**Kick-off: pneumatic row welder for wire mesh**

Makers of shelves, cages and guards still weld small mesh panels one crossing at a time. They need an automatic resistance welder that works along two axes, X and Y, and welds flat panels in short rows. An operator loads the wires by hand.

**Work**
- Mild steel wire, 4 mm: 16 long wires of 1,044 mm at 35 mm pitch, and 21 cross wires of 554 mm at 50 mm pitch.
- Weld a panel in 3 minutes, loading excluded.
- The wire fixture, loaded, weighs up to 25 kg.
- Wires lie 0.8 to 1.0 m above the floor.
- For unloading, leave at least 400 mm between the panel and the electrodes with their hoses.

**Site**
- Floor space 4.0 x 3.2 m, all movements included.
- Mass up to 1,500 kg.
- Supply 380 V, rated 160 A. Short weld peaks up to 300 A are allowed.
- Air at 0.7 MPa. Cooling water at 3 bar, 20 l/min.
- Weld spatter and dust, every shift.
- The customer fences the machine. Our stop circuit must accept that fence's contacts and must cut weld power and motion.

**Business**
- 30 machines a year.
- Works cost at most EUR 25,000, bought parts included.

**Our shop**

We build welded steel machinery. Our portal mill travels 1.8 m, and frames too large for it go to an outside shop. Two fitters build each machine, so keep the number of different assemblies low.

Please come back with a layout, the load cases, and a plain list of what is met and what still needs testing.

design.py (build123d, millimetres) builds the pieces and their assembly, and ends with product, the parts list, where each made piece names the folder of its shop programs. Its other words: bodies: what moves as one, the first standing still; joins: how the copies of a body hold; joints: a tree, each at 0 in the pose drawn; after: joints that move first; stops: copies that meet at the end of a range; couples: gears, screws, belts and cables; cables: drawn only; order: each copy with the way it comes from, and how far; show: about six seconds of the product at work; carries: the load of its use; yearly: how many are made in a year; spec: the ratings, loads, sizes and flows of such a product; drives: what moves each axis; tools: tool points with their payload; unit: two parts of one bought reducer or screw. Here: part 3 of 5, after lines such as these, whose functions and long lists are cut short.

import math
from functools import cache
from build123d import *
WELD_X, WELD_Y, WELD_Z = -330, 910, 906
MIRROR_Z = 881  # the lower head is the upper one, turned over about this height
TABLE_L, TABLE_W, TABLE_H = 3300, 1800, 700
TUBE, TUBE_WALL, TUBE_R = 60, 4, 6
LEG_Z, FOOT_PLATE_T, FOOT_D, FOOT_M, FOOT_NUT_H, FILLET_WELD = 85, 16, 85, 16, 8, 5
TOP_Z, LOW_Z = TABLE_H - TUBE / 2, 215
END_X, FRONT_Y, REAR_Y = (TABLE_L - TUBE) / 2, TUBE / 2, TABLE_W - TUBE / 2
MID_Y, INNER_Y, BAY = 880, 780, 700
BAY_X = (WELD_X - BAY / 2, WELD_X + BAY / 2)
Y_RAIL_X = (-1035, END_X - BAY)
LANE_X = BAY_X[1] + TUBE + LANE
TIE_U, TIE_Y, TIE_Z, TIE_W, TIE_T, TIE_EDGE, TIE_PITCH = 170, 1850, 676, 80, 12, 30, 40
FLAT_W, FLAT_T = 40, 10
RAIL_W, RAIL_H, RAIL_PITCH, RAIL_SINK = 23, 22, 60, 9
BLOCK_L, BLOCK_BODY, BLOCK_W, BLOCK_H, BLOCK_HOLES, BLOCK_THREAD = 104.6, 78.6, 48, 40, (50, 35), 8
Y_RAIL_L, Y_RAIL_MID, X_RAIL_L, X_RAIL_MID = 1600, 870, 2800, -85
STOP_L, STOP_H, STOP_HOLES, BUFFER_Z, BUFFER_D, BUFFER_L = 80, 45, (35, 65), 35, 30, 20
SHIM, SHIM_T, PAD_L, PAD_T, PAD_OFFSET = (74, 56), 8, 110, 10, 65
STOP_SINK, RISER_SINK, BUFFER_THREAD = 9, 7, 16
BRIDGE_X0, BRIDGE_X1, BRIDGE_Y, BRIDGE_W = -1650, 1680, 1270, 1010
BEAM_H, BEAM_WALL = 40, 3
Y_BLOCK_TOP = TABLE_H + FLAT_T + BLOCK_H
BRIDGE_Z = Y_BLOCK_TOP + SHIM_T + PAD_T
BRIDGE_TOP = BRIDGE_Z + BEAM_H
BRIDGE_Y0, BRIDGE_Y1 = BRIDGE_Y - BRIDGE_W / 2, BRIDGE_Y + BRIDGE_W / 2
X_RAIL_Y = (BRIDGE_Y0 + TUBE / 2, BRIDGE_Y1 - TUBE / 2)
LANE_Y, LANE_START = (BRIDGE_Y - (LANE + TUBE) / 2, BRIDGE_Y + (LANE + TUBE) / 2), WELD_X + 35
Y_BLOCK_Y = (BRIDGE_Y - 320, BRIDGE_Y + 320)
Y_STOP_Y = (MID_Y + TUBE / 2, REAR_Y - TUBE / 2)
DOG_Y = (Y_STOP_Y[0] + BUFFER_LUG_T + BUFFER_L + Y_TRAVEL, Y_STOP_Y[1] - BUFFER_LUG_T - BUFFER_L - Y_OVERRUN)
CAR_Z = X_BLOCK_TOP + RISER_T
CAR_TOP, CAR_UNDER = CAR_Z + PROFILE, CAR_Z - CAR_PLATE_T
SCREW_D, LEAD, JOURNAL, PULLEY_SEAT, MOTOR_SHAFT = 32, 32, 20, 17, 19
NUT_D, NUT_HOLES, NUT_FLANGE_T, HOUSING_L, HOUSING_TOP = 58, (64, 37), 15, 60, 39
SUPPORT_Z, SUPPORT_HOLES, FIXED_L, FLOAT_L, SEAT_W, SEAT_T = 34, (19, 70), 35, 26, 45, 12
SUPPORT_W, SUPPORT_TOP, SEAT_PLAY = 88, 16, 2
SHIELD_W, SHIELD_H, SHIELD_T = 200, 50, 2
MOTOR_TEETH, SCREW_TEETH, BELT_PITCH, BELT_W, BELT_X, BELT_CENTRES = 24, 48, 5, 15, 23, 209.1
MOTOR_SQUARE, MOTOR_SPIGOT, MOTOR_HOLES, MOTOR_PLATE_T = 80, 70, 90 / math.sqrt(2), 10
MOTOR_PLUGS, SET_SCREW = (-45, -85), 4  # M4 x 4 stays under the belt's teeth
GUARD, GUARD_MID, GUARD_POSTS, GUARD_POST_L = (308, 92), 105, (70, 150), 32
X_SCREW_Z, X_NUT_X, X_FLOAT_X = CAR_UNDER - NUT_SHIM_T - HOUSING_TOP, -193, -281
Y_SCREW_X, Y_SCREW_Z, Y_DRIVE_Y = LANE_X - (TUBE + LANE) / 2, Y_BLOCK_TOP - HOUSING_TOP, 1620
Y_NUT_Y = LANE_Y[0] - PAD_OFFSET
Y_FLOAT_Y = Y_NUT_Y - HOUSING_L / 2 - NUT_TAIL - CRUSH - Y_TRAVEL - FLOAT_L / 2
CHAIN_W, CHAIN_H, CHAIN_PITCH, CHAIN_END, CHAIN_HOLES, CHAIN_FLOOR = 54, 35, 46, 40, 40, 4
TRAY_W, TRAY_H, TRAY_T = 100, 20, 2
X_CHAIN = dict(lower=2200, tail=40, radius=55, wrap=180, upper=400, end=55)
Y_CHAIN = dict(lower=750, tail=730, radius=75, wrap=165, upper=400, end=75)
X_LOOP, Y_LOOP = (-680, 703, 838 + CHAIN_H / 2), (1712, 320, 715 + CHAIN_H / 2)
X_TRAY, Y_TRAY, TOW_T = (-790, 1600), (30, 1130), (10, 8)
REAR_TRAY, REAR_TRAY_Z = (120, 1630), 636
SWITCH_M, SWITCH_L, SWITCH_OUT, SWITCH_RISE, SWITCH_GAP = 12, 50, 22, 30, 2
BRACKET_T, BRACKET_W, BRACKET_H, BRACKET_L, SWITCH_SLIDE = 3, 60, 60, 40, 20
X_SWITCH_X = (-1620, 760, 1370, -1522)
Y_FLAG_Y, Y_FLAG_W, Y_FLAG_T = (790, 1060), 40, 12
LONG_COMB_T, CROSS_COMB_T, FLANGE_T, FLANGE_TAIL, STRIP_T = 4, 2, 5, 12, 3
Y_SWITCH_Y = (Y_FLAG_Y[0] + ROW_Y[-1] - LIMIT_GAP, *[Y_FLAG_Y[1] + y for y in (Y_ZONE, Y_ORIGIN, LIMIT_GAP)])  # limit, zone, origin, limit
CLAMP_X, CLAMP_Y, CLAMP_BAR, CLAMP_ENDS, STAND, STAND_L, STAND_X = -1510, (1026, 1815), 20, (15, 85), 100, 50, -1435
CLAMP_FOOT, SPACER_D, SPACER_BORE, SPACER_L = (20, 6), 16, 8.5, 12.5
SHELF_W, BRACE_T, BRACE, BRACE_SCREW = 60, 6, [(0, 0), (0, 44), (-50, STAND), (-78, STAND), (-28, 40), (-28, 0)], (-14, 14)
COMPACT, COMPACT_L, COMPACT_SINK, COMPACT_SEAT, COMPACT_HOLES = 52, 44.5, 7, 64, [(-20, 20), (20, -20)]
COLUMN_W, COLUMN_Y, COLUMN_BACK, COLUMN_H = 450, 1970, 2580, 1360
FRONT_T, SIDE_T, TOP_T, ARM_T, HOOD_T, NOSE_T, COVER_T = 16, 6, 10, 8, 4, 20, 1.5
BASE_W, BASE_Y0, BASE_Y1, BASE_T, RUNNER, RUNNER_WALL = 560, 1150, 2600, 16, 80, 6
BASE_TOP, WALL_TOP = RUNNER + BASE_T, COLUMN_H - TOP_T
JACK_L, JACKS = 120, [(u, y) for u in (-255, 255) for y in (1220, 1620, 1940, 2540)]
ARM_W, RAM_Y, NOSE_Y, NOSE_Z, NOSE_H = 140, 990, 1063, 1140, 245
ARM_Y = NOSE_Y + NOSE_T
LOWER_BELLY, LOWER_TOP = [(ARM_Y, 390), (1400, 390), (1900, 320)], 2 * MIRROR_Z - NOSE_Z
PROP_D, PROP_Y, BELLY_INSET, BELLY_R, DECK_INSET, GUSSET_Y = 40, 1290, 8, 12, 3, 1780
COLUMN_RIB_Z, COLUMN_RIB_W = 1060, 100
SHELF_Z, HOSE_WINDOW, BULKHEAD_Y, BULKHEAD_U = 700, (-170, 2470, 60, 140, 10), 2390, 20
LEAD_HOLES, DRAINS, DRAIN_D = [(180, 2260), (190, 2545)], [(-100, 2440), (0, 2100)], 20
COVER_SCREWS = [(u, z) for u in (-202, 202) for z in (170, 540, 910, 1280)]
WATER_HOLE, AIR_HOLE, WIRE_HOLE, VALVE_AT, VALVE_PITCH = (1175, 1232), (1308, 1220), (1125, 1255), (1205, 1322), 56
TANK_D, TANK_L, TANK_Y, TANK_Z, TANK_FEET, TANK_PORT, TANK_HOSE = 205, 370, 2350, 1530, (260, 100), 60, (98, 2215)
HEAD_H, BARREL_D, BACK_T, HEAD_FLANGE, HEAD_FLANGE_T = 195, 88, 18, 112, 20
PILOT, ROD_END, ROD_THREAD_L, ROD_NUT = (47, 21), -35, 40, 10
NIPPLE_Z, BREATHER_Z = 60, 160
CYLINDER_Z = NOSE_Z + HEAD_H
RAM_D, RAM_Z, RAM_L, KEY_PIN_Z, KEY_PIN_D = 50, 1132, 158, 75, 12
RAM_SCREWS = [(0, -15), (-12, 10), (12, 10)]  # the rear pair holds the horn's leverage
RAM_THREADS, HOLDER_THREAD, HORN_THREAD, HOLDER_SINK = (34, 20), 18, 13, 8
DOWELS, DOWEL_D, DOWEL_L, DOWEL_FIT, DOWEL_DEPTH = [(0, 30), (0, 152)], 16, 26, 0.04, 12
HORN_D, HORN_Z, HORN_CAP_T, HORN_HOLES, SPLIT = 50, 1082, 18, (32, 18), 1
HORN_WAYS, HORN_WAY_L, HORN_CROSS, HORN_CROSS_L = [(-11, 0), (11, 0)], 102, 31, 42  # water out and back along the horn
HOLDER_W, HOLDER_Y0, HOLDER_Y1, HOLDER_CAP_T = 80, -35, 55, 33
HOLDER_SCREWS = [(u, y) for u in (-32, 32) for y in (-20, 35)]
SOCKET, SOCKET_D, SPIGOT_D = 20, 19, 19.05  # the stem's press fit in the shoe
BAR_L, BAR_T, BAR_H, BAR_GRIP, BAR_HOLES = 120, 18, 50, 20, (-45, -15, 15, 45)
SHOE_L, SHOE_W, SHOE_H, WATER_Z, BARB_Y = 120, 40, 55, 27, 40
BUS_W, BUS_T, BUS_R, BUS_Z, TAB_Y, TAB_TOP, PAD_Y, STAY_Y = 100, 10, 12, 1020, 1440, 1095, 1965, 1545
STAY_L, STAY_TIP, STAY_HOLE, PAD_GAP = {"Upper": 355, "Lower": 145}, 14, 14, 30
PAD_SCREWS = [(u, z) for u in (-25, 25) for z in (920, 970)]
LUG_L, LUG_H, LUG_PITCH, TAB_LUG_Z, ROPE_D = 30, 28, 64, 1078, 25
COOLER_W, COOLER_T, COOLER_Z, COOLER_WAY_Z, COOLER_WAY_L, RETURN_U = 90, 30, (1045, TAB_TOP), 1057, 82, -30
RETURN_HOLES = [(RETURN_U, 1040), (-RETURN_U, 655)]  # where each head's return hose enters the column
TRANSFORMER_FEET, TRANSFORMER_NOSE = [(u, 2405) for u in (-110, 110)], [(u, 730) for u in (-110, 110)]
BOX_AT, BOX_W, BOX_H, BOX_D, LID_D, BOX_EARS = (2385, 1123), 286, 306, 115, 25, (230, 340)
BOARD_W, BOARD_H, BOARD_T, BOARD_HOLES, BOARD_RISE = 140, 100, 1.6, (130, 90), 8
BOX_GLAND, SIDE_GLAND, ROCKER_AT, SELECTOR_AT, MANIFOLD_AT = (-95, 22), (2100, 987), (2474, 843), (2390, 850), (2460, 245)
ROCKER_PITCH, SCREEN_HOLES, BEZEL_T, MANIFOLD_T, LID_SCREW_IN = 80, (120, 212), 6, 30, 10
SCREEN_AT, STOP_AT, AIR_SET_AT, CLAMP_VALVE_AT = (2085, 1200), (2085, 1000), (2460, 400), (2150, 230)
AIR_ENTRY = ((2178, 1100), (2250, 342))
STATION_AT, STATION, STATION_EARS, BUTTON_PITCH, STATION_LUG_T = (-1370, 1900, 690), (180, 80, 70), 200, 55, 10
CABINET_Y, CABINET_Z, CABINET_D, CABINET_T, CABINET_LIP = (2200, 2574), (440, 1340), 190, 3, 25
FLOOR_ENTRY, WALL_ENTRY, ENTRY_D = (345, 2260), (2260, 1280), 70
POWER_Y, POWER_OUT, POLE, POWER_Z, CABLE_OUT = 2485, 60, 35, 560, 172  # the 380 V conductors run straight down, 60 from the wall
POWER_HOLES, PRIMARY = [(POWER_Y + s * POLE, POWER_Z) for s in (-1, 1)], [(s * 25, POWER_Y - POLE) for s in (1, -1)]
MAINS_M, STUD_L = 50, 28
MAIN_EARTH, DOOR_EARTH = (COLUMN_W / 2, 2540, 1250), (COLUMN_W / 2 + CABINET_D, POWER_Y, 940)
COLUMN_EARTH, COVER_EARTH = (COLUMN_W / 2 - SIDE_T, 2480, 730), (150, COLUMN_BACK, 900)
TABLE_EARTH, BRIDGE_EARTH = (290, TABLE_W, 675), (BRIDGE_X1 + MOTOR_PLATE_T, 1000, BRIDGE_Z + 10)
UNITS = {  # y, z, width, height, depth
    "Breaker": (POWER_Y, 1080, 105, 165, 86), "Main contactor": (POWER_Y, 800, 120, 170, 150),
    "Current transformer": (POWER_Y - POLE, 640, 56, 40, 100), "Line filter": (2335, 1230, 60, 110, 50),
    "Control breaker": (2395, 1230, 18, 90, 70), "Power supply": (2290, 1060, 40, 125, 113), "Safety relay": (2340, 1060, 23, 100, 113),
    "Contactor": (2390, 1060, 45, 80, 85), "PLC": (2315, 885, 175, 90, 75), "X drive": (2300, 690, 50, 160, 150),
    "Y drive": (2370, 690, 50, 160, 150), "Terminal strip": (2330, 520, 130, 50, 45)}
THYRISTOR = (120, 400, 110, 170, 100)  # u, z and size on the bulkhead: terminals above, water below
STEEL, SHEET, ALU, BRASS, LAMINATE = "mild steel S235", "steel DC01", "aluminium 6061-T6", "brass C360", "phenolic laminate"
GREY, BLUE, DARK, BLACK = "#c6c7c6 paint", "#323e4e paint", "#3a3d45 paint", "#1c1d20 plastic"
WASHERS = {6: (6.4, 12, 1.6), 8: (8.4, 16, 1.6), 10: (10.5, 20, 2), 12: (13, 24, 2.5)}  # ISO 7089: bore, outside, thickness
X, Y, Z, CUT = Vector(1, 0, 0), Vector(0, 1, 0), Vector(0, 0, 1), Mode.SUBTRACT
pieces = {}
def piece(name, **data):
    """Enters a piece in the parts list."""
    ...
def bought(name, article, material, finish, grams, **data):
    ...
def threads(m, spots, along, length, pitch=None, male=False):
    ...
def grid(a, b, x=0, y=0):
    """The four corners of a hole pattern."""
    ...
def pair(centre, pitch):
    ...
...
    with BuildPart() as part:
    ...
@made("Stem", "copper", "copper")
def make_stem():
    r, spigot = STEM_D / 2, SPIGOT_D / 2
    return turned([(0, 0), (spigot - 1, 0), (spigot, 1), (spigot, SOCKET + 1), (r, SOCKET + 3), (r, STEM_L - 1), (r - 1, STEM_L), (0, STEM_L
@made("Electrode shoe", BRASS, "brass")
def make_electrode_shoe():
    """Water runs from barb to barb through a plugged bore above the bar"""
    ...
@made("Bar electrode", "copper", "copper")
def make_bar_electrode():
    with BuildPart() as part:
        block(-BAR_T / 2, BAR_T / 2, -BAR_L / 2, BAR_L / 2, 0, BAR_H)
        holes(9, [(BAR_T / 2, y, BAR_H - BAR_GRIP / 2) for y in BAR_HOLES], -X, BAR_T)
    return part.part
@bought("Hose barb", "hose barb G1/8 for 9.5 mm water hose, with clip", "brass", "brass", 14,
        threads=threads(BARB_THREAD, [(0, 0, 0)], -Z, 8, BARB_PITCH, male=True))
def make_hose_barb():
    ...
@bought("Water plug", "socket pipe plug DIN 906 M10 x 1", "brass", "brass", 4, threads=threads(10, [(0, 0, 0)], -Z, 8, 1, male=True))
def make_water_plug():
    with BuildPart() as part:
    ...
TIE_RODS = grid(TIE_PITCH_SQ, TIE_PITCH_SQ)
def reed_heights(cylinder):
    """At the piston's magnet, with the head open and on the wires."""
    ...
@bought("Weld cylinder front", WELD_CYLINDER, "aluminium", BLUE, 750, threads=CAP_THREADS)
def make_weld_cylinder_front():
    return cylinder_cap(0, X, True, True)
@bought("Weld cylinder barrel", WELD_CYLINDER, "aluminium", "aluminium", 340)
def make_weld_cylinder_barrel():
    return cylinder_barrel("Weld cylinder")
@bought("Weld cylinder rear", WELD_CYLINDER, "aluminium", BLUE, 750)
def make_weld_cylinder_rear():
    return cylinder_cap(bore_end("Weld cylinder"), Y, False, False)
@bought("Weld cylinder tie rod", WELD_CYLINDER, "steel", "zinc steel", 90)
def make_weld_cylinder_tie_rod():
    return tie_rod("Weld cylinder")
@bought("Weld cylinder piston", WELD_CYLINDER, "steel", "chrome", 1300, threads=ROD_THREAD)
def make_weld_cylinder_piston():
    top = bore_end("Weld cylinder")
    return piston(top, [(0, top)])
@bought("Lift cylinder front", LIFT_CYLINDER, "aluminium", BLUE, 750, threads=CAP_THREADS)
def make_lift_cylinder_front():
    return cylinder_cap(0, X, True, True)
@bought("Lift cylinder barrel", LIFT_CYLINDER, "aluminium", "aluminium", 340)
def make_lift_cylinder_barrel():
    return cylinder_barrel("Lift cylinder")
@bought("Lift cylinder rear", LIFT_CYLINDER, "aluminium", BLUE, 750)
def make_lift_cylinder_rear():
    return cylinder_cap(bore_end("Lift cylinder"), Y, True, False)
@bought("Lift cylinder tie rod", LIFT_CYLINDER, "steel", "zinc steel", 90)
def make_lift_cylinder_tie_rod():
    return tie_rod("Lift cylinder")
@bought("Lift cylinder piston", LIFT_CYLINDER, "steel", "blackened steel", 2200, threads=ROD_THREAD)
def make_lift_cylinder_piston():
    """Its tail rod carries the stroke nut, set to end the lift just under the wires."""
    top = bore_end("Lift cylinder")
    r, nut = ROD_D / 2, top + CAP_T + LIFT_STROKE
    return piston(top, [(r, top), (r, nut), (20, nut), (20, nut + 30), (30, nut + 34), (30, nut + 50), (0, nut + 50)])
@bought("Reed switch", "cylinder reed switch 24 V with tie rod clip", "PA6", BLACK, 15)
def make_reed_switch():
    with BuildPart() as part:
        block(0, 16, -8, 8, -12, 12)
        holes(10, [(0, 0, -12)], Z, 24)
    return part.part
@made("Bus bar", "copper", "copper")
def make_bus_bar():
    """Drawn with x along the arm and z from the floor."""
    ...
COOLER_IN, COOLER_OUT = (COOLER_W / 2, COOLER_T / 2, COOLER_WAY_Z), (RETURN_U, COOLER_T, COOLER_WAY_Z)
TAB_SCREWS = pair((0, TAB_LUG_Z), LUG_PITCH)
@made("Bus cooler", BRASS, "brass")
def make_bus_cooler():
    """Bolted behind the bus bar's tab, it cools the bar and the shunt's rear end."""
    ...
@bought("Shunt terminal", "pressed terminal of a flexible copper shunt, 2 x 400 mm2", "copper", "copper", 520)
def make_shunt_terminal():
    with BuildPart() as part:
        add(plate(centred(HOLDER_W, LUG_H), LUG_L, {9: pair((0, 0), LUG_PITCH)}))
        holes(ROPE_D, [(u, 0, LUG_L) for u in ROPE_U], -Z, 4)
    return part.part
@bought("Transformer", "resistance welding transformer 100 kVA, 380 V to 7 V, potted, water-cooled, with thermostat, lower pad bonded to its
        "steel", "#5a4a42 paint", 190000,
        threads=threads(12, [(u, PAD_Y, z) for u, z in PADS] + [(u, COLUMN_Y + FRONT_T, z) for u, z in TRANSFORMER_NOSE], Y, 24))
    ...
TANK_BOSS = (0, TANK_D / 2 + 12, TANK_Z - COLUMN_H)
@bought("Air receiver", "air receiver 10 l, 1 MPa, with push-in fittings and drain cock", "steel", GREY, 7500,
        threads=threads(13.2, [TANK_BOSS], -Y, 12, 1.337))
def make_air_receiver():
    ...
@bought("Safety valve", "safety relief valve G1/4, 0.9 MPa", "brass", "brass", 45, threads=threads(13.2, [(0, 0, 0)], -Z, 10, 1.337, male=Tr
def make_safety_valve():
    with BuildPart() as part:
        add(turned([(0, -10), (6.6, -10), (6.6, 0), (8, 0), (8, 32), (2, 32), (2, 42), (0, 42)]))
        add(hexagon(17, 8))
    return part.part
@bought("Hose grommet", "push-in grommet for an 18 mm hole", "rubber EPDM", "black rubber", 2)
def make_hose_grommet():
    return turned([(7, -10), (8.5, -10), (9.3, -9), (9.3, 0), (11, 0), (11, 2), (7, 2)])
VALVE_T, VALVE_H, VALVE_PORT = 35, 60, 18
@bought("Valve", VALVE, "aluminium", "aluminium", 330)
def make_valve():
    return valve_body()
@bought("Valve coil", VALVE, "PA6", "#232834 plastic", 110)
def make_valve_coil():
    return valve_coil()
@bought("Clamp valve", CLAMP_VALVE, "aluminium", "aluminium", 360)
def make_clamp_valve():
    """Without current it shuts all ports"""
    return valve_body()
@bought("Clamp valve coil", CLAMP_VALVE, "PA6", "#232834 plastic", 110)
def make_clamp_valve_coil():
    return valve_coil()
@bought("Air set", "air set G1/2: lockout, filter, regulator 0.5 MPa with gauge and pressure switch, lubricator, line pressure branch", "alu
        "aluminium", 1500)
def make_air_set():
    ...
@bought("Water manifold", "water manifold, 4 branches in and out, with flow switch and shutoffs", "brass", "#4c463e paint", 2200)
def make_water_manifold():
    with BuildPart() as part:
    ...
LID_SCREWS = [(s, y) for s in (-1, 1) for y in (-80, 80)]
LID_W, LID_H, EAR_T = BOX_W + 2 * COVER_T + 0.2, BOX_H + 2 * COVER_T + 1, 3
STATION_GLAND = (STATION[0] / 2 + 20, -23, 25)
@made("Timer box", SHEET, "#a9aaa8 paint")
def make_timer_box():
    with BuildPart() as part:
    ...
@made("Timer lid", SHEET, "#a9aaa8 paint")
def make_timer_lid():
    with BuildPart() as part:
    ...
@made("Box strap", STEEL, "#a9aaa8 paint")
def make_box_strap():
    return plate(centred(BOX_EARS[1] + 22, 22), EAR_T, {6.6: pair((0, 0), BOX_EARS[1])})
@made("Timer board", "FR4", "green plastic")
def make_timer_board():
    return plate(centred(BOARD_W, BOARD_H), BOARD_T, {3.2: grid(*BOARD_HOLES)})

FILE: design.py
def gland(m, bore, thread=9, height=20):
    with BuildPart() as part:
        add(turned([(bore / 2, -thread), (m / 2, -thread), (m / 2, height - 4), (m / 2 - 3, height), (bore / 2, height)]))
        add(hexagon(1.2 * m, 5, bore))
    return part.part


@bought("Cable gland", "cable gland M20 x 1.5", "PA6", BLACK, 10, threads=threads(20, [(0, 0, 0)], -Z, 9, 1.5, male=True))
def make_cable_gland():
    return gland(20, 11)


@bought("Gland nut", "gland lock nut M20 x 1.5", "PA6", BLACK, 3, threads=threads(20, [(0, 0, 0)], Z, 5, 1.5))
def make_gland_nut():
    return hexagon(26, 5, 20)


@bought("Mains gland", "cable gland M50 x 1.5", "PA6", BLACK, 80, threads=threads(MAINS_M, [(0, 0, 0)], -Z, 18, 1.5, male=True))
def make_mains_gland():
    return gland(MAINS_M, 35, 18, 42)


@bought("Mains gland nut", "gland lock nut M50 x 1.5", "PA6", BLACK, 12, threads=threads(MAINS_M, [(0, 0, 0)], Z, 8, 1.5))
def make_mains_gland_nut():
    return hexagon(60, 8, MAINS_M)


@bought("Earth stud", "earth weld stud M8 with contact flange, nuts, toothed washers and ring lugs", STEEL, "zinc steel", 30)
def make_earth_stud():
    with BuildPart() as part:
        rods(8, [(0, 0, 0)], Z, STUD_L)
        rods(18, [(0, 0, 0)], Z, 3)
        with Locations((0, 0, 6)):
            add(hexagon(13, 18))
    return part.part


@bought("Grommet", "rubber grommet for a 70 mm hole", "rubber EPDM", "black rubber", 20)
def make_grommet():
    return turned([(31, -SIDE_T - 2), (38, -SIDE_T - 2), (38, -SIDE_T), (35, -SIDE_T), (35, 0), (38, 0), (38, 2), (31, 2)])


@bought("Control switch", "panel power switch, 2 poles, 250 V 16 A", "PA6", BLACK, 60)
def make_control_switch():
    with BuildPart() as part:
        add(plate(centred(90, 38), BEZEL_T, {4.5: pair((0, 0), ROCKER_PITCH)}))
        block(-26, 26, -12, 12, 6, 12)
        block(-31.6, 31.6, -14.6, 14.6, -30, 0)
    return part.part


def selector():
    with BuildPart() as part:
        add(turned([(0, -35), (11.15, -35), (11.15, 0), (14, 0), (14, 6), (0, 6)]))
        block(-3, 3, -12, 12, 6, 18)
    return part.part


@bought("Weld selector", "selector switch 22 mm, weld or no weld, 2 NO, 24 V, with clip", "PA6", "#55565a plastic", 45)
def make_weld_selector():
    return selector()


@bought("Clamp switch", "selector switch 22 mm, open or shut, sprung to the middle, 2 NO, 24 V, with clip", "PA6", "#55565a plastic", 45)
def make_clamp_switch():
    return selector()


@bought("Start button", "push button 22 mm, 1 NO, 24 V, with clip", "PA6", "#1f6b4a plastic", 40)
def make_start_button():
    return turned([(0, -35), (11.15, -35), (11.15, 0), (14.5, 0), (14.5, 10), (12, 10), (12, 8), (0, 8)])


@bought("Station box", "push button box, three 22 mm holes, with cable gland", "ABS", "#c6c7c6 plastic", 220)
def make_station_box():
    length, width, height = STATION
    with BuildPart() as part:
        add(plate(centred(STATION_EARS + 16, 24), EAR_T, {6.6: pair((0, 0), STATION_EARS)}))
        with BuildSketch():
            RectangleRounded(length, width, 6)
        extrude(amount=height)
        block(EAR_T - length / 2, length / 2 - EAR_T, EAR_T - width / 2, width / 2 - EAR_T, EAR_T, height - EAR_T, CUT)
        holes(22.5, [(k * BUTTON_PITCH, 0, height) for k in (-1, 0, 1)], -Z, EAR_T)
        rods(20, [STATION_GLAND], -X, 20)
        holes(7, [STATION_GLAND], -X, 20 + EAR_T)
    return part.part


@bought("Stop button", "emergency stop button 22 mm, 2 NC, 24 V, with clip", "PA6", "#c0281e plastic", 70)
def make_stop_button():
    return turned([(0, -40), (11.15, -40), (11.15, 0), (15, 0), (15, 8), (10, 8), (10, 16), (20, 16), (20, 24), (14, 29), (0, 30)])


@bought("Touch screen", "touch screen 7 inch, 24 V 7 W", "ABS", BLACK, 600)
def make_touch_screen():
    with BuildPart() as part:
        add(plate(centred(150, 224), BEZEL_T, {4.5: grid(*SCREEN_HOLES)}))
        block(-44, 44, -77, 77, 5, 6, CUT)
        block(-68.6, 68.6, -95.6, 95.6, -30, 0)
    return part.part


def control_unit(name):
    """A case on two ears, stepped back above and below for its terminals"""
    _, _, w, h, d = UNITS.get(name, THYRISTOR)
    with BuildPart() as part:
        add(plate(centred(min(w, 30), h + 24), 3, {4.5: [(0, s * (h / 2 + 6)) for s in (-1, 1)]}))
        block(-w / 2, w / 2, -h / 2, h / 2, 0, d - 12)
        block(-w / 2, w / 2, -h / 2 + 18, h / 2 - 18, d - 12, d)
    return part.part


@bought("Breaker", "moulded case circuit breaker 400 V 160 A, instant trip 1600 A", "PA6-GF30 V0", "#d8d8d2 plastic", 2000)
def make_breaker():
    return control_unit("Breaker")


@bought("Main contactor", "contactor 400 V 160 A with mirror contact, electronic coil 24 V", "PA6-GF30 V0", "#55565a plastic", 3500)
def make_main_contactor():
    return control_unit("Main contactor")


@bought("Current transformer", "window current transformer 400 A to 0.1 A", "PA6-GF30 V0", BLACK, 300)
def make_current_transformer():
    with BuildPart() as part:
        add(control_unit("Current transformer"))
        holes(24, [(0, -50, POWER_OUT)], Y, 100)
    return part.part


@bought("Control breaker", "miniature circuit breaker 230 V C16, phase and neutral", "PA6-GF30 V0", "#d8d8d2 plastic", 130)
def make_control_breaker():
    return control_unit("Control breaker")


@bought("Thyristor unit", "water-cooled thyristor pair 1200 V 500 A with 24 V firing and zero-cross module", "aluminium", "aluminium", 4500)
def make_thyristor_unit():
    return control_unit("Thyristor unit")


@bought("Line filter", "line filter 250 V 16 A with fuse", "steel", "zinc steel", 450)
def make_line_filter():
    return control_unit("Line filter")


@bought("Servo drive", "servo drive 750 W 220 V, 5 A rated, 15 A peak, with safe torque off and dynamic brake", "PC-ABS V0", BLACK, 1200)
def make_servo_drive():
    return control_unit("X drive")


@bought("Contactor", "contactor 25 A, coil 24 V", "PA6-GF30 V0", "#55565a plastic", 480)
def make_contactor():
    return control_unit("Contactor")


@bought("Power supply", "power supply 220 V to 24 V 5 A", "aluminium", "aluminium", 600)
def make_power_supply():
    return control_unit("Power supply")


@bought("Safety relay", "safety relay, two channels, 24 V", "PA6-GF30 V0", "#e2b714 plastic", 200)
def make_safety_relay():
    return control_unit("Safety relay")


@bought("PLC", "PLC 24 V, 24 inputs, 16 transistor outputs, 2 pulse axes, RS-485", "PC-ABS V0", "#55565a plastic", 700)
def make_plc():
    return control_unit("PLC")


@bought("Terminal strip", "terminal strip, 24 ways, with earth and fuse terminals", "PA6-GF30 V0", "#8a8c90 plastic", 300)
def make_terminal_strip():
    return control_unit("Terminal strip")


# ---------------------------------------------------------------- standard parts
def stiff_nut(m, flats, body, height):
    with BuildPart() as part:
        add(hexagon(flats, body, m))
        add(turned([(m / 2, body), (0.47 * flats, body), (0.4 * flats, height), (m / 2, height)]))
    return part.part


@piece("Nut M6", bought="ISO7040 M6")
def make_nut_m6():
    return stiff_nut(6, 10, 5.2, 7)


@piece("Nut M8", bought="ISO7040 M8", finish="blackened steel")
def make_nut_m8():
    return stiff_nut(8, 13, 6.8, 9.2)


@piece("Nut M10", bought="ISO7040 M10")
def make_nut_m10():
    return stiff_nut(10, 16, 8.4, 11.4)


@piece("Rod nut", bought="ISO4035 M20x1.5")
def make_rod_nut():
    return hexagon(30, ROD_NUT, 20)


@piece("Clinch nut", bought="CLINCH M3")
def make_clinch_nut():
    return turned([(1.5, -0.9), (2.1, -0.9), (2.1, 0), (3.15, 0), (3.15, 1.5), (1.5, 1.5)])


@piece("Switch nut", bought="ISO4035 M12x1")
def make_switch_nut():
    return hexagon(18, 6, SWITCH_M)


@piece("Foot nut", bought="ISO4035 M16")
def make_foot_nut():
    return hexagon(24, FOOT_NUT_H, FOOT_M)


@piece("Jack screw", bought="ISO4017 M16x120")
def make_jack_screw():
    with BuildPart() as part:
        add(hexagon(24, 10))
        rods(FOOT_M, [(0, 0, 0)], -Z, JACK_L)
    return part.part


def washer(m):
    bore, outside, t = WASHERS[m]
    return turned(corners(bore / 2, outside / 2, 0, t))


@piece("Washer M6", bought="ISO7089 M6")
def make_washer_m6():
    return washer(6)


@piece("Washer M8", bought="ISO7089 M8")
def make_washer_m8():
    return washer(8)


@piece("Washer M10", bought="ISO7089 M10")
def make_washer_m10():
    return washer(10)


@piece("Washer M12", bought="ISO7089 M12")
def make_washer_m12():
    return washer(12)


@piece("Nylon washer", bought="NYLON M10")
def make_nylon_washer():
    return turned(corners(5.25, 10, 0, 2))


@piece("Set screw", bought="ISO4026 M4x4")
def make_set_screw():
    with BuildPart() as part:
        add(turned([(0, -SET_SCREW), (1.5, -SET_SCREW), (SET_SCREW / 2, 0.5 - SET_SCREW), (SET_SCREW / 2, 0), (0, 0)]))
        with Locations((0, 0, -1.5)):
            add(hexagon(2, 1.5), mode=CUT)
    return part.part


@bought("Key pin", "pull dowel ISO 8735 12 m6 x 50, hardened, thread M6", "bearing steel 100Cr6", "steel", 41)
def make_key_pin():
    """Drawn out by its thread, it frees ram and cylinder to lift out together"""
    with BuildPart() as part:
        add(chamfered_bar(KEY_PIN_D + 0.015, 50, 1.2))
        tapped(6, [(0, 0, 0)], Z, 12)
    return part.part


@bought("Spring washer", "conical spring washer DIN 6796 M8, 2.6 high when free", "spring steel", "blackened steel", 3)
def make_spring_washer():  # drawn pressed flat
    return turned(corners(4.2, 9, 0, 2))


@piece("Plain nut M8", bought="ISO4032 M8")
def make_plain_nut_m8():
    return hexagon(13, 6.8, 8)


@piece("Upper stay", bought=f"ROD M10x{STAY_L['Upper']}")
def make_upper_stay():
    return turned(corners(0, 5, -STAY_L["Upper"], 0))


@piece("Lower stay", bought=f"ROD M10x{STAY_L['Lower']}")
def make_lower_stay():
    return turned(corners(0, 5, -STAY_L["Lower"], 0))


@piece("Standoff", bought="STANDOFF M3x8")
def make_standoff():
    return turned(corners(1.5, 2.1, 0, BOARD_RISE))


# ---------------------------------------------------------------- where each copy goes, in the order of assembly
# Screws without a stiff nut, set screws and buffer studs go in with medium threadlocker, pipe threads with sealant.
places, joins, order = {}, [], []
bodies = {name: [] for name in ("frame", "bridge", "carriage", "upper ram", "lower ram", "clamp", "y screw", "y rotor", "x screw", "x rotor")}


def at(x=0.0, y=0.0, z=0.0, up=Z, along=None):
    """A place: the piece's z points up, its x along."""
    return Location(Plane((x, y, z), x_dir=along or (X if abs(up.X) < 0.5 else Y), z_dir=up))

class Bench:
    """Notes copies with their place, body, joins and step. Places and directions are given in the bench's own frame."""

    def __init__(self, steps, body="frame", frame=Location()):
        self.steps, self.body, self.frame = steps, body, frame

    def on(self, body=None, frame=Location()):
        return Bench(self.steps, body or self.body, self.frame * frame)

    def point(self, p):
        return (self.frame * Location(p)).position

    def step(self, names, way):
        """way: one move or several, from the copy's place outward."""
        moves = [self.point(m) - self.frame.position for m in (way if isinstance(way, list) else [way])]
        how = {"path": [list(m) for m in moves]} if len(moves) > 1 else {"from": list(moves[0].normalized()), "travel": moves[0].length}
        self.steps.append({"put": names, **how})

    def copies(self, name, spots, body=None):
        first = len(places.setdefault(name, []))
        places[name] += [self.frame * s for s in (spots if isinstance(spots, list) else [spots])]
        names = [f"{name}-{k + 1}" for k in range(first, len(places[name]))]
        bodies[body or self.body] += names
        return names

    def put(self, name, spots, way=Z * 100, body=None, **joined):
        names = self.copies(name, spots, body)
        for copy in names:
            self.step([copy], way)
        joins.extend([n, other, kind] for kind, others in joined.items() for other in others for n in names)
        return names

    def screws(self, m, length, spots, out=Z, sunk=0, washer=False, button=False):
        name = f"{'Button screw' if button else 'Screw'} M{m}x{length}"
        pieces[name] = {"bought": f"{'ISO7380' if button else 'ISO4762'} M{m}x{length}", "finish": "blackened steel"}
        if washer:
            self.put(f"Washer M{m}", [at(*p, out) for p in spots], out * (length + sunk))
        return self.put(name, [at(*p, out) * at(z=WASHERS[m][2] if washer else 0) for p in spots], out * (length + sunk + 2))

    def aside(self, name, way):
        """A group that is built on a bench of its own and then put in as one."""
        steps = []
        self.steps.append({"group": name, "steps": steps})
        self.step(["@" + name], way)
        return Bench(steps, self.body, self.frame)


shop = Bench(order)
X_DRIVE, Y_DRIVE = at(BRIDGE_X1, BRIDGE_Y, X_SCREW_Z), at(Y_SCREW_X, Y_DRIVE_Y, Y_SCREW_Z, along=Y)
X_SPAN, Y_SPAN = BRIDGE_X1 - X_FLOAT_X, Y_DRIVE_Y - Y_FLOAT_Y
MOTOR_BELOW = Rot(-90, 0, 0)
WELDER = at(WELD_X)
TURNED_OVER = at(z=2 * MIRROR_Z, up=-Z, along=-X)
Y_BRACKETS = [at(END_X - TUBE / 2, y, BRIDGE_Z - Y_FLAG_T - SWITCH_GAP - SWITCH_RISE, along=-X) for y in Y_SWITCH_Y]
X_BRACKETS = [at(x, y, CAR_UNDER - SWITCH_GAP - SWITCH_RISE, along=out)
              for x, y, out in zip(X_SWITCH_X, (BRIDGE_Y0, BRIDGE_Y1, BRIDGE_Y0 + TUBE, BRIDGE_Y1), (-Y, Y, Y, Y))]
Y_STOPS = [at(x - PAD_OFFSET, y, TABLE_H, out, Z) for y, out in zip(Y_STOP_Y, (Y, -Y)) for x in Y_RAIL_X]
X_CHAIN_AT, Y_CHAIN_AT = at(*X_LOOP), at(*Y_LOOP, along=Y)
CLAMP_AT = (at(CLAMP_X, CLAMP_Y[0], CAR_Z + STAND + BRACE_T + COMPACT_L, -Z), at(CLAMP_X, CLAMP_Y[1], CAR_Z))


def seats(drive, span):
    return [drive * at(x, 0, -SUPPORT_Z - SEAT_T) for x in (-SEAT_W / 2, -span + SUPPORT_HOLES[0] / 2)]


def left_wall(spot, out=0.0):
    return at(-HALF - out, *spot, -X, -Y)


def right_wall(spot, out=0.0):
    return at(HALF + out, *spot, X, Y)


def build_table():
    """MIG welded upside down: top frame, legs and posts, lower frame."""
    down, mid = -Z * 700, TABLE_W / 2

    def tie(name, x0, x1, y, z, *ends):
        return shop.put(name, at((x0 + x1) / 2, y, z), down, weld=sum(ends, []))

    front = shop.put("Table long rail", at(0, FRONT_Y, TOP_Z))
    top = {s * END_X: shop.put("Table end rail", at(s * END_X, mid, TOP_Z, along=Y * s), weld=front) for s in (-1, 1)}
    rear = shop.put("Table long rail", at(0, REAR_Y, TOP_Z, along=-X), weld=top[-END_X] + top[END_X])
    top |= {x: shop.put("Cross tube", at(x, mid, TOP_Z, along=-Y), weld=front + rear) for x in (*Y_RAIL_X, *BAY_X, LANE_X)}
    for name, x0, x1 in (("Left tie", -END_X, Y_RAIL_X[0]), ("Short tie", Y_RAIL_X[0], BAY_X[0]), ("Lane tie", LANE_X, Y_RAIL_X[1]),
                         ("Bay tie", Y_RAIL_X[1], END_X)):
        tie(name, x0, x1, MID_Y, TOP_Z, top[x0], top[x1])
    tie("Bay tie", *BAY_X, INNER_Y, TOP_Z, *(top[x] for x in BAY_X))

    def above(x, y):
        return {FRONT_Y: front, REAR_Y: rear}.get(y) or top[x]

    feet = [(x, y) for x in (-END_X, END_X) for y in (FRONT_Y, REAR_Y)] + [(x, y) for x in BAY_X for y in (FRONT_Y, INNER_Y)]
    leg = {p: shop.put("Leg", at(*p, TABLE_H - TUBE - LEG_L / 2, -X, Z), down, weld=above(*p)) for p in feet}
    posts = [(x, MID_Y) for x in (-END_X, *Y_RAIL_X, END_X)] + [(x, REAR_Y) for x in Y_RAIL_X]
    post = {p: shop.put("Post", at(*p, (TOP_Z + LOW_Z) / 2, -X, Z), down, weld=above(*p)) for p in posts}
    stretcher = [tie(name, x0, x1, FRONT_Y, LOW_Z, leg[x0, FRONT_Y], leg[x1, FRONT_Y])
                 for name, x0, x1 in (("Left stretcher", -END_X, BAY_X[0]), ("Right stretcher", BAY_X[1], END_X), ("Bay tie", *BAY_X))]
    for x in BAY_X:
        shop.put("Inner stretcher", at(x, (FRONT_Y + INNER_Y) / 2, LOW_Z, along=-Y), down, weld=leg[x, FRONT_Y] + leg[x, INNER_Y])
    for end, x, name, back, side in zip((-END_X, END_X), Y_RAIL_X, ("Left tie", "Bay tie"),
                                        ("Left rear stretcher", "Right rear stretcher"), stretcher):
        outer = shop.put("Cross tube", at(end, mid, LOW_Z, along=-Y), down, weld=leg[end, FRONT_Y] + leg[end, REAR_Y] + post[end, MID_Y])
        behind = tie(back, end, x - math.copysign(TUBE, end), REAR_Y, LOW_Z, leg[end, REAR_Y], post[x, REAR_Y])
        inner = shop.put("Cross tube", at(x, mid, LOW_Z, along=-Y), down, weld=side + behind + post[x, MID_Y])
        tie(name, end, x, MID_Y, LOW_Z, outer, inner)
    for p in feet:
        shop.put("Foot plate", at(*p, LEG_Z), -Z * 50, weld=leg[p])
    for x in Y_RAIL_X:
        shop.put("Y rail flat", at(x, Y_RAIL_MID, TABLE_H, along=Y), weld=top[x])
    lane = top[BAY_X[1]] + top[LANE_X]
    shop.put("Support seat", seats(Y_DRIVE, Y_SPAN), weld=lane)
    shop.put("Y motor plate", Y_DRIVE * MOTOR_BELOW * at(up=X), Z * 400, weld=lane)
    shop.put("Tie lug", [at(WELD_X + s * TIE_U, TIE_Y, TIE_Z - TIE_T) for s in (-1, 1)], Y * 100, weld=rear)
    for spot, tube_copy in zip(Y_STOPS, ("Left tie-1", "Lane tie-1", *rear, *rear)):
        shop.put("Buffer lug", spot, weld=[tube_copy])
    shop.put("Cable tray", at(0, TABLE_W + TRAY_W / 2, REAR_TRAY_Z), Y * 100, weld=rear)
    shop.put("Station lug", at(*STATION_AT) * at(z=-STATION_LUG_T), Y * 100, weld=rear)
    shop.put("Earth stud", WELDER * at(*TABLE_EARTH, Y), Y * 50, weld=rear)
    shop.put("Switch bracket", Y_BRACKETS, weld=top[END_X])
    shop.put("Y chain tray", at(Y_TRAY_X, 0, Y_LOOP[2] + chain_bed(Y_CHAIN) - TRAY_T, along=Y), X * 100, weld=top[END_X])
    shop.put("Foot nut", [at(*p, LEG_Z - FOOT_NUT_H) for p in feet], -Z * 20)
    shop.put("Levelling foot", [at(*p) for p in feet], -Z * 70)


def fit_station():
    """Stop, start and clamp, within reach of whoever loads the jig"""
    s = shop.on(frame=at(*STATION_AT))
    box = s.put("Station box", at())
    s.screws(6, 10, level(pair((0, 0), STATION_EARS), EAR_T))
    for k, name in enumerate(("Stop button", "Start button", "Clamp switch"), -1):
        s.put(name, at(k * BUTTON_PITCH, 0, STATION[2]), Z * 50, clamp=box)


def fit_rails(bench, name, spots, length):
    bench.put(name, spots, Z * 30)
    bench.screws(6, 20, [(s * at(x, 0, RAIL_H - RAIL_SINK)).position for s in spots for x, _ in rail_holes(length)], sunk=RAIL_SINK)


def fit_block(bench, spot, way):
    bench.step(bench.copies("Ball block", spot) + bench.copies("Ball return", spot), way)


def fit_stop(bench, spot, pushed=None):
    """pushed: what is run along its rails, out of the way."""
    bench = bench.on(frame=spot)
    bench.put("End stop", at())
    bench.screws(8, 45, [(s, 0, STOP_H - STOP_SINK) for s in STOP_HOLES], sunk=STOP_SINK)
    bench.put("Buffer", at(0, 0, BUFFER_Z, -X), -X * 15)
    for step in bench.steps[-4:] if pushed else []:
        step["aside"] = pushed


def fit_switches(bench, brackets):
    """The two nuts set the gap to the flag."""
    for spot in brackets:
        hole = bench.on(frame=spot * at(SWITCH_OUT))
        hole.put("Proximity switch", at(z=SWITCH_RISE), Z * 40)
        hole.put("Switch nut", at(), Z * 40)
        hole.put("Switch nut", at(z=-BRACKET_T, up=-Z), [-Z * 28, X * 35, Z * 150])


def fit_drive(bench, axis, span, nut, moves, swing=Location()):
    """The screw is built up with its nut and supports, laid in its lane, and belted to the motor."""
    spindle, shaft, face = axis.lower() + " screw", axis.lower() + " rotor", MOTOR_PLATE_T
    unit = bench.aside(axis + " spindle", [-X * 40, Z * 100])
    unit.step(unit.copies(axis + " ball screw", at(), spindle) + unit.copies(axis + " ball nut", at(nut), moves), Z * 100)
    unit.put("Nut housing", at(nut), -X * (span + nut + 60), moves)
    unit.on(moves).screws(8, 30, [(nut + HOUSING_L / 2 + NUT_FLANGE_T, y, z) for y, z in grid(*NUT_HOLES)], X)
    for kind, x, way in (("Fixed", -SEAT_W / 2, X), ("Floating", -span, -X)):
        unit.step(unit.copies(kind + " support", at(x)) + unit.copies(kind + " bearing", at(x), spindle), way * 90)
    joins.append([bodies[spindle][-1], axis + " ball screw-1", "press"])  # a light fit behind the unit's circlip
    unit.put("Lock nut", at((FIXED_L - SEAT_W) / 2, up=X), X * 50, spindle)
    unit.put("Screw key", at(), Z * 20, spindle)
    bench.screws(8, 60, level(grid(*SUPPORT_HOLES, -SEAT_W / 2), SUPPORT_TOP))
    far = bench.on(frame=at(-span, 0, SUPPORT_TOP))
    if axis == "X":
        far.put("Spacer", [at(*p) for p in FLOAT_HOLES], Z * 20)
        far.put("Spatter guard", at(z=SPACER_L))
        far.screws(8, 75, level(FLOAT_HOLES, SPACER_L + SHIELD_T))
    else:
        far.screws(8, 60, level(FLOAT_HOLES, 0))
    bench.put("Screw pulley", at(), X * 40, spindle)
    bench.put("Set screw", at(BELT_X, 0, key_top(PULLEY_SEAT) + SET_SCREW), Z * 40, spindle)
    belt = bench.on(frame=swing)
    motor = belt.on(frame=at(0, BELT_CENTRES))
    motor.step(motor.copies("Servo stator", at()) + motor.copies("Servo rotor", at(), shaft), [-X * 40, Z * 120])
    bolts = grid(MOTOR_HOLES, MOTOR_HOLES)
    motor.screws(6, 30, [(face, y, z) for y, z in bolts], X, washer=True)
    motor.put("Nut M6", [at(-8, y, z, -X) for y, z in bolts], -X * 140)
    motor.put("Motor key", at(), Z * 20, shaft)
    motor.put("Motor pulley", at(), X * 40, shaft)
    motor.put("Set screw", at(BELT_X, 0, key_top(MOTOR_SHAFT) + SET_SCREW), Z * 20, shaft)
    belt.put("Timing belt", at(), X * 30)  # it goes on together with the motor pulley
    belt.put("Guard post", [at(face, s, 0, X) for s in GUARD_POSTS], X * 45)
    belt.put("Belt guard", at(face + GUARD_POST_L + COVER_T, GUARD_MID, 0, -X), X * 40)
    belt.screws(6, 10, [(face + GUARD_POST_L + COVER_T, s, 0) for s in GUARD_POSTS], X)


def build_c_frame():
    """MIG welded from plate, and pushed under the table's rear rail."""
    c = shop.on(frame=WELDER).aside("C-frame", Y * 1000)

    def sides(t, inner):
        return [at(-inner - t, up=X), at(inner, up=X)]

    runners = c.put("Base runner", [at(s * (HALF - RUNNER / 2), (BASE_Y0 + BASE_Y1) / 2, RUNNER / 2, along=Y * s) for s in (-1, 1)])
    c.put("Base tie", [at(0, y, RUNNER / 2) for y in (PROP_Y, BASE_Y1 - RUNNER)], weld=runners)
    base = c.put("Base plate", at(z=RUNNER), weld=runners)
    front = c.put("Column front", at(0, COLUMN_Y + FRONT_T, 0, -Y), weld=base)
    walls = c.put("Column left side", at(-HALF, up=X), -X * 100, weld=base + front) + c.put("Column right side", at(INNER, up=X), X * 100,
                                                                                            weld=base + front)
    c.put("Transformer shelf", at(z=SHELF_Z - SEAT_T), Y * 700, weld=walls + front)
    c.put("Column rib", at(0, COLUMN_Y + FRONT_T, COLUMN_RIB_Z), Y * 700, weld=walls + front)
    c.put("Bulkhead", at(0, BULKHEAD_Y, 0, -Y), Y * 400, weld=walls[1:] + base)
    c.put("Earth stud", at(*COLUMN_EARTH, -X), -X * 50, weld=walls[1:])
    c.put("Earth stud", at(*MAIN_EARTH, X), X * 50, weld=walls[1:])
    cheeks = c.put("Cabinet side", [at(HALF, y, CABINET_MID, inward) for y, inward in zip(CABINET_Y, (Y, -Y))], X * 100, weld=walls[1:])
    c.put("Cabinet floor", at(z=CABINET_Z[0]), -Z * 50, weld=walls[1:] + cheeks)
    c.put("Cabinet roof", at(z=CABINET_Z[1] - SIDE_T), weld=walls[1:] + cheeks)
    back = c.put("Column rear frame", at(0, COLUMN_BACK, 0, -Y), Y * 100, weld=walls + base)
    top = c.put("Column top", at(z=WALL_TOP), weld=walls + front + back)
    strut = c.put("Arm strut", at(0, PROP_Y, BASE_TOP, -X, Z), weld=base)
    lower = c.put("Lower arm side", sides(ARM_T, BELLY_W / 2), -Y * 1000, weld=front + base)
    c.put("Lower arm belly", at(along=Y), Z * 400, weld=lower + strut)
    deck = c.put("Arm top", at(z=LOWER_TOP - TOP_T), weld=lower + front)
    c.put("Nose plate", TURNED_OVER * at(0, ARM_Y, NOSE_Z, -Y), -Y * 100, weld=lower + deck)
    upper = c.put("Upper arm side", sides(ARM_T, BELLY_W / 2), -Y * 1000, weld=front)
    c.put("Upper arm belly", at(along=Y), Z * 400, weld=upper + front)
    deck = c.put("Arm top", at(z=WALL_TOP), weld=upper + top)
    c.put("Nose plate", at(0, ARM_Y, NOSE_Z, -Y), -Y * 100, weld=upper + deck)
    hood = c.put("Hood side", sides(HOOD_T, BELLY_W / 2), weld=deck + top)
    c.put("Hood roof", at(along=Y), Z * 200, weld=hood)
    c.put("Tie ear", [at(s * TIE_U, TIE_Y, TIE_Z) for s in (-1, 1)], -Y * 100, weld=front)
    c.put("Foot nut", [at(*p, BASE_TOP) for p in JACKS], Z * 20)
    c.put("Jack screw", [at(*p, JACK_L) for p in JACKS], Z * JACK_L)
    shop.screws(12, 25, [(WELD_X + u, y, TIE_Z + TOP_T) for s in (-1, 1) for u, y in pair((s * TIE_U, TIE_Y), TIE_PITCH)], washer=True)


def fit_valve(bench, spot, out, name="Valve", coils=1):
    bench.step(bench.copies(name, spot) + bench.copies(name + " coil", [spot * Rot(0, 0, 180 * k) for k in range(coils)]), out * 50)
    bench.screws(5, 40, [spot.position + Y * (s * VALVE_PITCH / 2) + out * (VALVE_T / 2) for s in (-1, 1)], out)


ARM_VALVE = at(-(ARM_W + VALVE_T) / 2, *VALVE_AT, X, Y)
BOX = left_wall(BOX_AT, EAR_T)


def equip_column():
    c = shop.on(frame=WELDER)
    c.put("Transformer", at(), Y * 700)
    c.screws(12, 35, [(u, COLUMN_Y, z) for u, z in TRANSFORMER_NOSE], -Y, washer=True)
    c.screws(12, 30, level(TRANSFORMER_FEET, SHELF_Z + 15), washer=True)
    c.put("Hose grommet", [at(*p, SHELF_Z - SEAT_T, -Z) for p in PRIMARY + LEAD_HOLES], -Z * 20, press=["Transformer shelf-1"])
    c.put("Hose grommet", [at(u, COLUMN_Y, z, -Y) for u, z in RETURN_HOLES], -Y * 20, press=["Column front-1"])
    c.put("Thyristor unit", at(THYRISTOR[0], BULKHEAD_Y, THYRISTOR[1], Y, -X), Y * 300)
    c.screws(4, 8, [(u, BULKHEAD_Y + EAR_T, z) for u, z in unit_screws(THYRISTOR)], Y)
    for name, (y, z, *_) in UNITS.items():
        c.put("Servo drive" if name.endswith("drive") else name, right_wall((y, z)), X * 300)
    c.screws(4, 8, [(HALF + EAR_T, *p) for p in unit_screws(*UNITS.values())], X)
    left, right = ["Column left side-1"], ["Column right side-1"]
    c.put("Control switch", left_wall(ROCKER_AT), -X * 50)
    c.screws(4, 12, [(-HALF - BEZEL_T, *p) for p in pair(ROCKER_AT, ROCKER_PITCH)], -X)
    c.put("Weld selector", left_wall(SELECTOR_AT), -X * 50, clamp=left)
    c.put("Cable gland", left_wall(SIDE_GLAND), -X * 20)
    c.put("Water manifold", left_wall(MANIFOLD_AT), -X * 50)
    c.screws(6, 40, [(-HALF - MANIFOLD_T, *p) for p in pair(MANIFOLD_AT, MANIFOLD_PITCH)], -X)
    c.put("Touch screen", right_wall(SCREEN_AT), X * 50)
    c.screws(4, 12, [(HALF + BEZEL_T, *p) for p in grid(*SCREEN_HOLES, *SCREEN_AT)], X)
    c.put("Stop button", right_wall(STOP_AT), X * 50, clamp=right)
    c.put("Mains gland", at(*MAINS_AT, CABINET_Z[1]), Z * 30)
    c.put("Mains gland nut", at(*MAINS_AT, CABINET_Z[1] - SIDE_T, -Z), [-Z * 20, X * 200])
    c.put("Grommet", right_wall(WALL_ENTRY), X * 20)
    c.put("Grommet", at(*FLOOR_ENTRY, CABINET_Z[0], -Z), -Z * 20)
    c.put("Air set", right_wall(AIR_SET_AT), X * 50)
    c.screws(6, 10, [(HALF + 3, *p) for p in pair(AIR_SET_AT, AIR_SET_PITCH)], X)
    for frame, near, far in ((Location(), "Upper arm side-1", "Upper arm side-2"), (TURNED_OVER, "Lower arm side-2", "Lower arm side-1")):
        arm = c.on(frame=frame)
        fit_valve(arm, ARM_VALVE, -X)
        arm.put("Hose grommet", [at(-ARM_W / 2, *p, -X) for p in (WATER_HOLE, AIR_HOLE, WIRE_HOLE)], -X * 20, press=[near])
        arm.put("Hose grommet", at(ARM_W / 2, *WIRE_HOLE, X), X * 20, press=[far])
    fit_valve(c, right_wall(CLAMP_VALVE_AT, VALVE_T / 2), X, "Clamp valve", 2)
    c.put("Air receiver", at(0, TANK_Y, COLUMN_H))
    c.put("Safety valve", at(0, TANK_Y, COLUMN_H) * at(*TANK_BOSS, Y), Y * 30)
    c.put("Hose grommet", [at(s * TANK_HOSE[0], TANK_HOSE[1], COLUMN_H) for s in (-1, 1)], Z * 20, press=["Column top-1"])
    c.put("Hose grommet", [right_wall(p) for p in (*AIR_ENTRY, *POWER_HOLES)], X * 20, press=right)
    c.screws(8, 16, level(grid(*TANK_FEET, 0, TANK_Y), COLUMN_H + 4))

    wall = c.on(frame=BOX)
    box = wall.aside("timer", Z * 100)
    case = box.put("Timer box", at())
    box.put("Box strap", [at(s * BOX_EARS[0] / 2, 0, -EAR_T, along=Y) for s in (-1, 1)], -Z * 20, weld=case)
    box.put("Standoff", [at(*p) for p in grid(*BOARD_HOLES)], -Z * 20, press=case)
    for s, y in LID_SCREWS:
        box.put("Clinch nut", at(s * (BOX_W / 2 - COVER_T), y, BOX_D - LID_SCREW_IN, X * -s), X * (-20 * s), press=case)
    box.put("Timer board", at(z=BOARD_RISE), Z * 130)
    box.screws(3, 6, level(grid(*BOARD_HOLES), BOARD_RISE + BOARD_T))
    box.put("Cable gland", at(BOX_W / 2, *BOX_GLAND, X), X * 20)
    box.put("Gland nut", at(BOX_W / 2 - COVER_T, *BOX_GLAND, -X), -X * 15)
    wall.screws(6, 10, level(grid(*BOX_EARS), 0))
    wall.put("Timer lid", at(z=BOX_D + 2 * COVER_T, up=-Z), Z * 40)
    for side in (-1, 1):
        wall.screws(3, 6, [(s * LID_W / 2, y, BOX_D - LID_SCREW_IN) for s, y in LID_SCREWS if s == side], X * side)


def close_column():
    """Last, when cables and hoses are in."""
    c = shop.on(frame=WELDER)
    cover = c.aside("rear cover", Y * 100)
    sheet = cover.put("Rear cover", at(0, COLUMN_BACK + COVER_T, 0, -Y))
    cover.put("Earth stud", at(*COVER_EARTH, -Y), -Y * 50, weld=sheet)
    c.screws(6, 10, [(u, COLUMN_BACK + COVER_T, z) for u, z in COVER_SCREWS], Y)
    cover = c.aside("cabinet cover", X * 100)
    sheet = cover.put("Cabinet cover", right_wall((0, 0), CABINET_D))
    cover.put("Earth stud", at(*DOOR_EARTH, -X), -X * 50, weld=sheet)
    c.screws(4, 8, [(HALF + CABINET_D + COVER_T, *p) for p in DOOR_SCREWS], X)


def fit_head(frame, cylinder, body, face, out, way):
    """One head; face is the electrode's height with the head upright, out how far its ram has run."""
    c = shop.on(frame=WELDER * frame)
    head = c.aside(cylinder + " head", way)
    housing = head.put("Head housing", at(0, RAM_Y, NOSE_Z))
    top = at(0, RAM_Y, CYLINDER_Z)
    drive = head.aside(cylinder + " and ram", Z * 260)
    drive.step([n for part in ("front", "barrel", "rear") for n in drive.copies(f"{cylinder} {part}", top)]
               + drive.copies(cylinder + " tie rod", [top * at(*p) for p in TIE_RODS])
               + drive.copies(cylinder + " piston", top * at(z=-out), body), Z * 100)
    drive.put("Rod nut", at(0, RAM_Y, RAM_Z + RAM_L - out), -Z * 60, body)
    drive.put("Ram", at(0, RAM_Y, RAM_Z - out), -Z * 60, body)
    head.put("Ram scraper", at(0, RAM_Y, NOSE_Z), -Z * 50, press=housing)
    head.screws(10, 35, [Vector(0, RAM_Y, NOSE_Z) + p for p in TIE_SEATS], -Z)
    outward = Vector(1, 1, 0).normalized()
    head.put("Reed switch", [top * at(*TIE_RODS[3], z, along=outward) for z in reed_heights(cylinder)], outward * 20, clamp=[cylinder + " tie rod-4"])
    head.put("Grease nipple", at(BARREL_D / 2, RAM_Y, NOSE_Z + NIPPLE_Z, X), X * 20)
    head.put("Key pin", at(0, RAM_Y + BACK - 0.5, NOSE_Z + KEY_PIN_Z, -Y), Y * 60, press=housing)  # m6 in H7; the plate behind shuts it in
    head.put("Head dowel", [at(u, RAM_Y + BACK - DOWEL_DEPTH, NOSE_Z + z, Y) for u, z in DOWELS], Y * 20, press=housing)
    head.put("Insulating plate", at(0, NOSE_Y, NOSE_Z, -Y), Y * 20)
    bolts = [Vector(0, RAM_Y, NOSE_Z) + p for p in BOLT_SEATS]
    head.put("Insulating bush", [at(*p, -Y) for p in bolts], -Y * 20)
    ram = head.on(body, at(z=-out))
    ram.put("Holder", at(0, RAM_Y, HORN_Z), -Z * 20)
    ram.screws(10, 30, [(u, RAM_Y + y, RAM_Z - HOLDER_WEB) for u, y in RAM_SCREWS], -Z, sunk=20)
    horn = ram.aside(cylinder + " horn", -Z * 60).on(frame=at(0, WELD_Y + SPLIT, HORN_Z, Y))
    horn.put("Horn", at())
    horn.put("Water plug", at(0.5 - HORN_D / 2, 0, HORN_CROSS, -X), -X * 20)
    horn.put("Hose barb", [at(*p, HORN_L, along=Y) for p in HORN_WAYS], Z * 20)
    ram.put("Holder cap", at(0, RAM_Y, HORN_Z), -Z * 40)
    ram.screws(8, 40, [(u, RAM_Y + y, HORN_Z - HOLDER_CAP_T + HOLDER_SINK) for u, y in HOLDER_SCREWS], -Z)
    ram.put("Shunt terminal", at(0, RAM_Y + HOLDER_Y1, HORN_Z + HOLDER_LUG_Z, Y), Y * 40)
    ram.screws(8, 45, [(u, RAM_Y + HOLDER_Y1 + LUG_L, z) for u, z in pair((0, HORN_Z + HOLDER_LUG_Z), LUG_PITCH)], Y)

    tool = head.on(body).aside(cylinder + " electrode", -Y * 120).on(frame=at(0, WELD_Y, face + BAR_H - BAR_GRIP, along=-X))
    shoe = tool.put("Electrode shoe", at())
    tool.put("Stem", at(z=SHOE_H - SOCKET), press=shoe)
    tool.put("Water plug", at(0, SHOE_L / 2, WATER_Z, Y), Y * 20)
    tool.put("Hose barb", [at(-SHOE_W / 2, s * BARB_Y, WATER_Z, -X) for s in (-1, 1)], -X * 20)
    tool.put("Bar electrode", at(z=BAR_GRIP - BAR_H), -Z * 40)
    tool.screws(8, 30, [(BAR_T / 2, y, BAR_GRIP / 2) for y in BAR_HOLES], X, washer=True)
    ram.put("Horn cap", at(0, WELD_Y - SPLIT, HORN_Z, -Y), -Y * 40)
    ram.screws(6, 30, [(u, WELD_Y - SPLIT - HORN_CAP_T, z) for u, z in grid(*HORN_HOLES, 0, HORN_Z)], -Y)
    c.screws(10, 40, [p - Y * STRIP_T for p in bolts], -Y, washer=True)


def fit_stay(frame, name, drop):
    shop.on(frame=WELDER * frame).put(name + " stay", at(0, STAY_Y, BUS_Z - STAY_TIP + STAY_L[name]), [-Z * drop, -Y * 1700])


def fit_bus(frame, name, way):
    """The bar hangs between two nuts on its insulated stay."""
    c = shop.on(frame=WELDER * frame)
    c.put("Nut M10", at(0, STAY_Y, BUS_Z + BUS_T + STRIP_T), -Z * 40)
    c.put("Insulating bush", at(0, STAY_Y, BUS_Z + BUS_T), -Z * 40)
    bus = c.aside(name + " bus", way)
    bus.put("Bus bar", at(along=Y))
    bus.put("Shunt terminal", at(0, TAB_Y, TAB_LUG_Z, -Y), -Y * 40)
    cooler = bus.on(frame=at(0, TAB_Y + BUS_T))
    cooler.put("Bus cooler", at(), Y * 40)
    cooler.put("Hose barb", at(*COOLER_IN, X), X * 20)
    cooler.put("Hose barb", at(*COOLER_OUT, Y), Y * 20)
    bus.screws(8, 80, [(u, TAB_Y - LUG_L, z) for u, z in TAB_SCREWS], -Y)
    cooler.put("Spring washer", [at(u, COOLER_T, z, Y) for u, z in TAB_SCREWS], Y * 20)
    cooler.put("Plain nut M8", [at(u, COOLER_T + 2, z, Y) for u, z in TAB_SCREWS], Y * 20)
    c.screws(12, 30, [(u, PAD_Y - BUS_T, z) for u, z in PAD_SCREWS], -Y, washer=True)
    c.put("Nylon washer", at(0, STAY_Y, BUS_Z, -Z), -Z * 20)
    c.put("Nut M10", at(0, STAY_Y, BUS_Z - 2, -Z), -Z * 20)


def build_bridge():
    """MIG welded, passed in over the lower electrode and screwed down on its blocks and nut."""
    b = shop.on("bridge")
    feet = [at(x, y, Y_BLOCK_TOP, along=Y) for x in Y_RAIL_X for y in Y_BLOCK_Y] + [at(Y_SCREW_X, Y_NUT_Y, Y_BLOCK_TOP)]
    b.put("Packer", feet)
    w, z, mid = b.aside("bridge frame", [Z * 105, -Y * 1900]), BRIDGE_Z + BEAM_H / 2, (BRIDGE_X0 + BRIDGE_X1) / 2
    end = w.put("Bridge end", at(BRIDGE_X0 + TUBE / 2, BRIDGE_Y, z, along=-Y))
    beams = w.put("Bridge beam", [at(mid, X_RAIL_Y[0], z), at(mid, X_RAIL_Y[1], z, -Z)], weld=end)
    cross = w.put("Bridge cross tube", at(Y_RAIL_X[0] - PAD_OFFSET, BRIDGE_Y, z, along=-Y), weld=beams)
    wall = w.put("X motor plate", X_DRIVE * at(up=X), X * 50, weld=beams)
    lanes = w.put("Lane beam", [at((LANE_START + BRIDGE_X1) / 2, y, z) for y in LANE_Y], weld=wall)
    for k, last in enumerate((BRIDGE_X1 - TUBE / 2, BRIDGE_X1 - 220)):
        ribs = w.put("Bridge rib", [at(x, (X_RAIL_Y[k] + LANE_Y[k]) / 2, z, along=-Y)
                                    for x in (Y_RAIL_X[1] - PAD_OFFSET, LANE_START + TUBE / 2, last)], weld=[beams[k], lanes[k]])
        w.put("Bridge pad", feet[k] * at(z=SHIM_T), -Z * 50, weld=cross)
        w.put("Bridge pad", feet[2 + k] * at(z=SHIM_T), -Z * 50, weld=ribs[:1])
        for name in ("X rail flat", "Far X rail flat"):
            w.put(name, at(X_RAIL_MID, X_RAIL_Y[k], BRIDGE_TOP), weld=[beams[k]])
    w.put("Bridge pad", feet[4] * at(z=SHIM_T), -Z * 50, weld=lanes[:1])
    for x, tube_copy in zip(Y_RAIL_X, (cross, ribs[:1])):
        w.put("Stop dog", at(x - PAD_OFFSET, DOG_Y[0], BRIDGE_Z, Y, -Z), -Z * 50, weld=tube_copy)
    w.put("Earth stud", at(*BRIDGE_EARTH, X), X * 50, weld=wall)
    w.put("Switch flag", at(END_X - TUBE / 2 - SWITCH_OUT, 0, BRIDGE_Z - Y_FLAG_T, along=Y), -Z * 50, weld=beams[:1])
    w.put("Support seat", seats(X_DRIVE, X_SPAN), weld=lanes)
    for spot, beam_copy in zip(X_BRACKETS, 2 * beams):
        w.on(frame=spot).put("Switch bracket", at(), X * 50, weld=[beam_copy])
    w.put("Tow lug", at(BRIDGE_X1, BRIDGE_Y0, Y_LOOP[2] + Y_CHAIN["end"] - CHAIN_H / 2 - TOW_T[1]), -Y * 50, weld=beams[:1] + wall)
    w.put("X chain tray", at(0, X_TRAY_Y, X_LOOP[2] + chain_bed(X_CHAIN) - TRAY_T), -Y * 50, weld=beams[:1])
    b.screws(6, 25, [(f * at(*p, SHIM_T + PAD_T)).position for f in feet for p in grid(*BLOCK_HOLES)])
    fit_rails(b, "X rail", [at(X_RAIL_MID, y, BRIDGE_TOP + FLAT_T) for y in X_RAIL_Y], X_RAIL_L)
    fit_drive(b.on(frame=X_DRIVE), "X", X_SPAN, X_NUT_X - BRIDGE_X1, "carriage")
    fit_switches(b, X_BRACKETS)
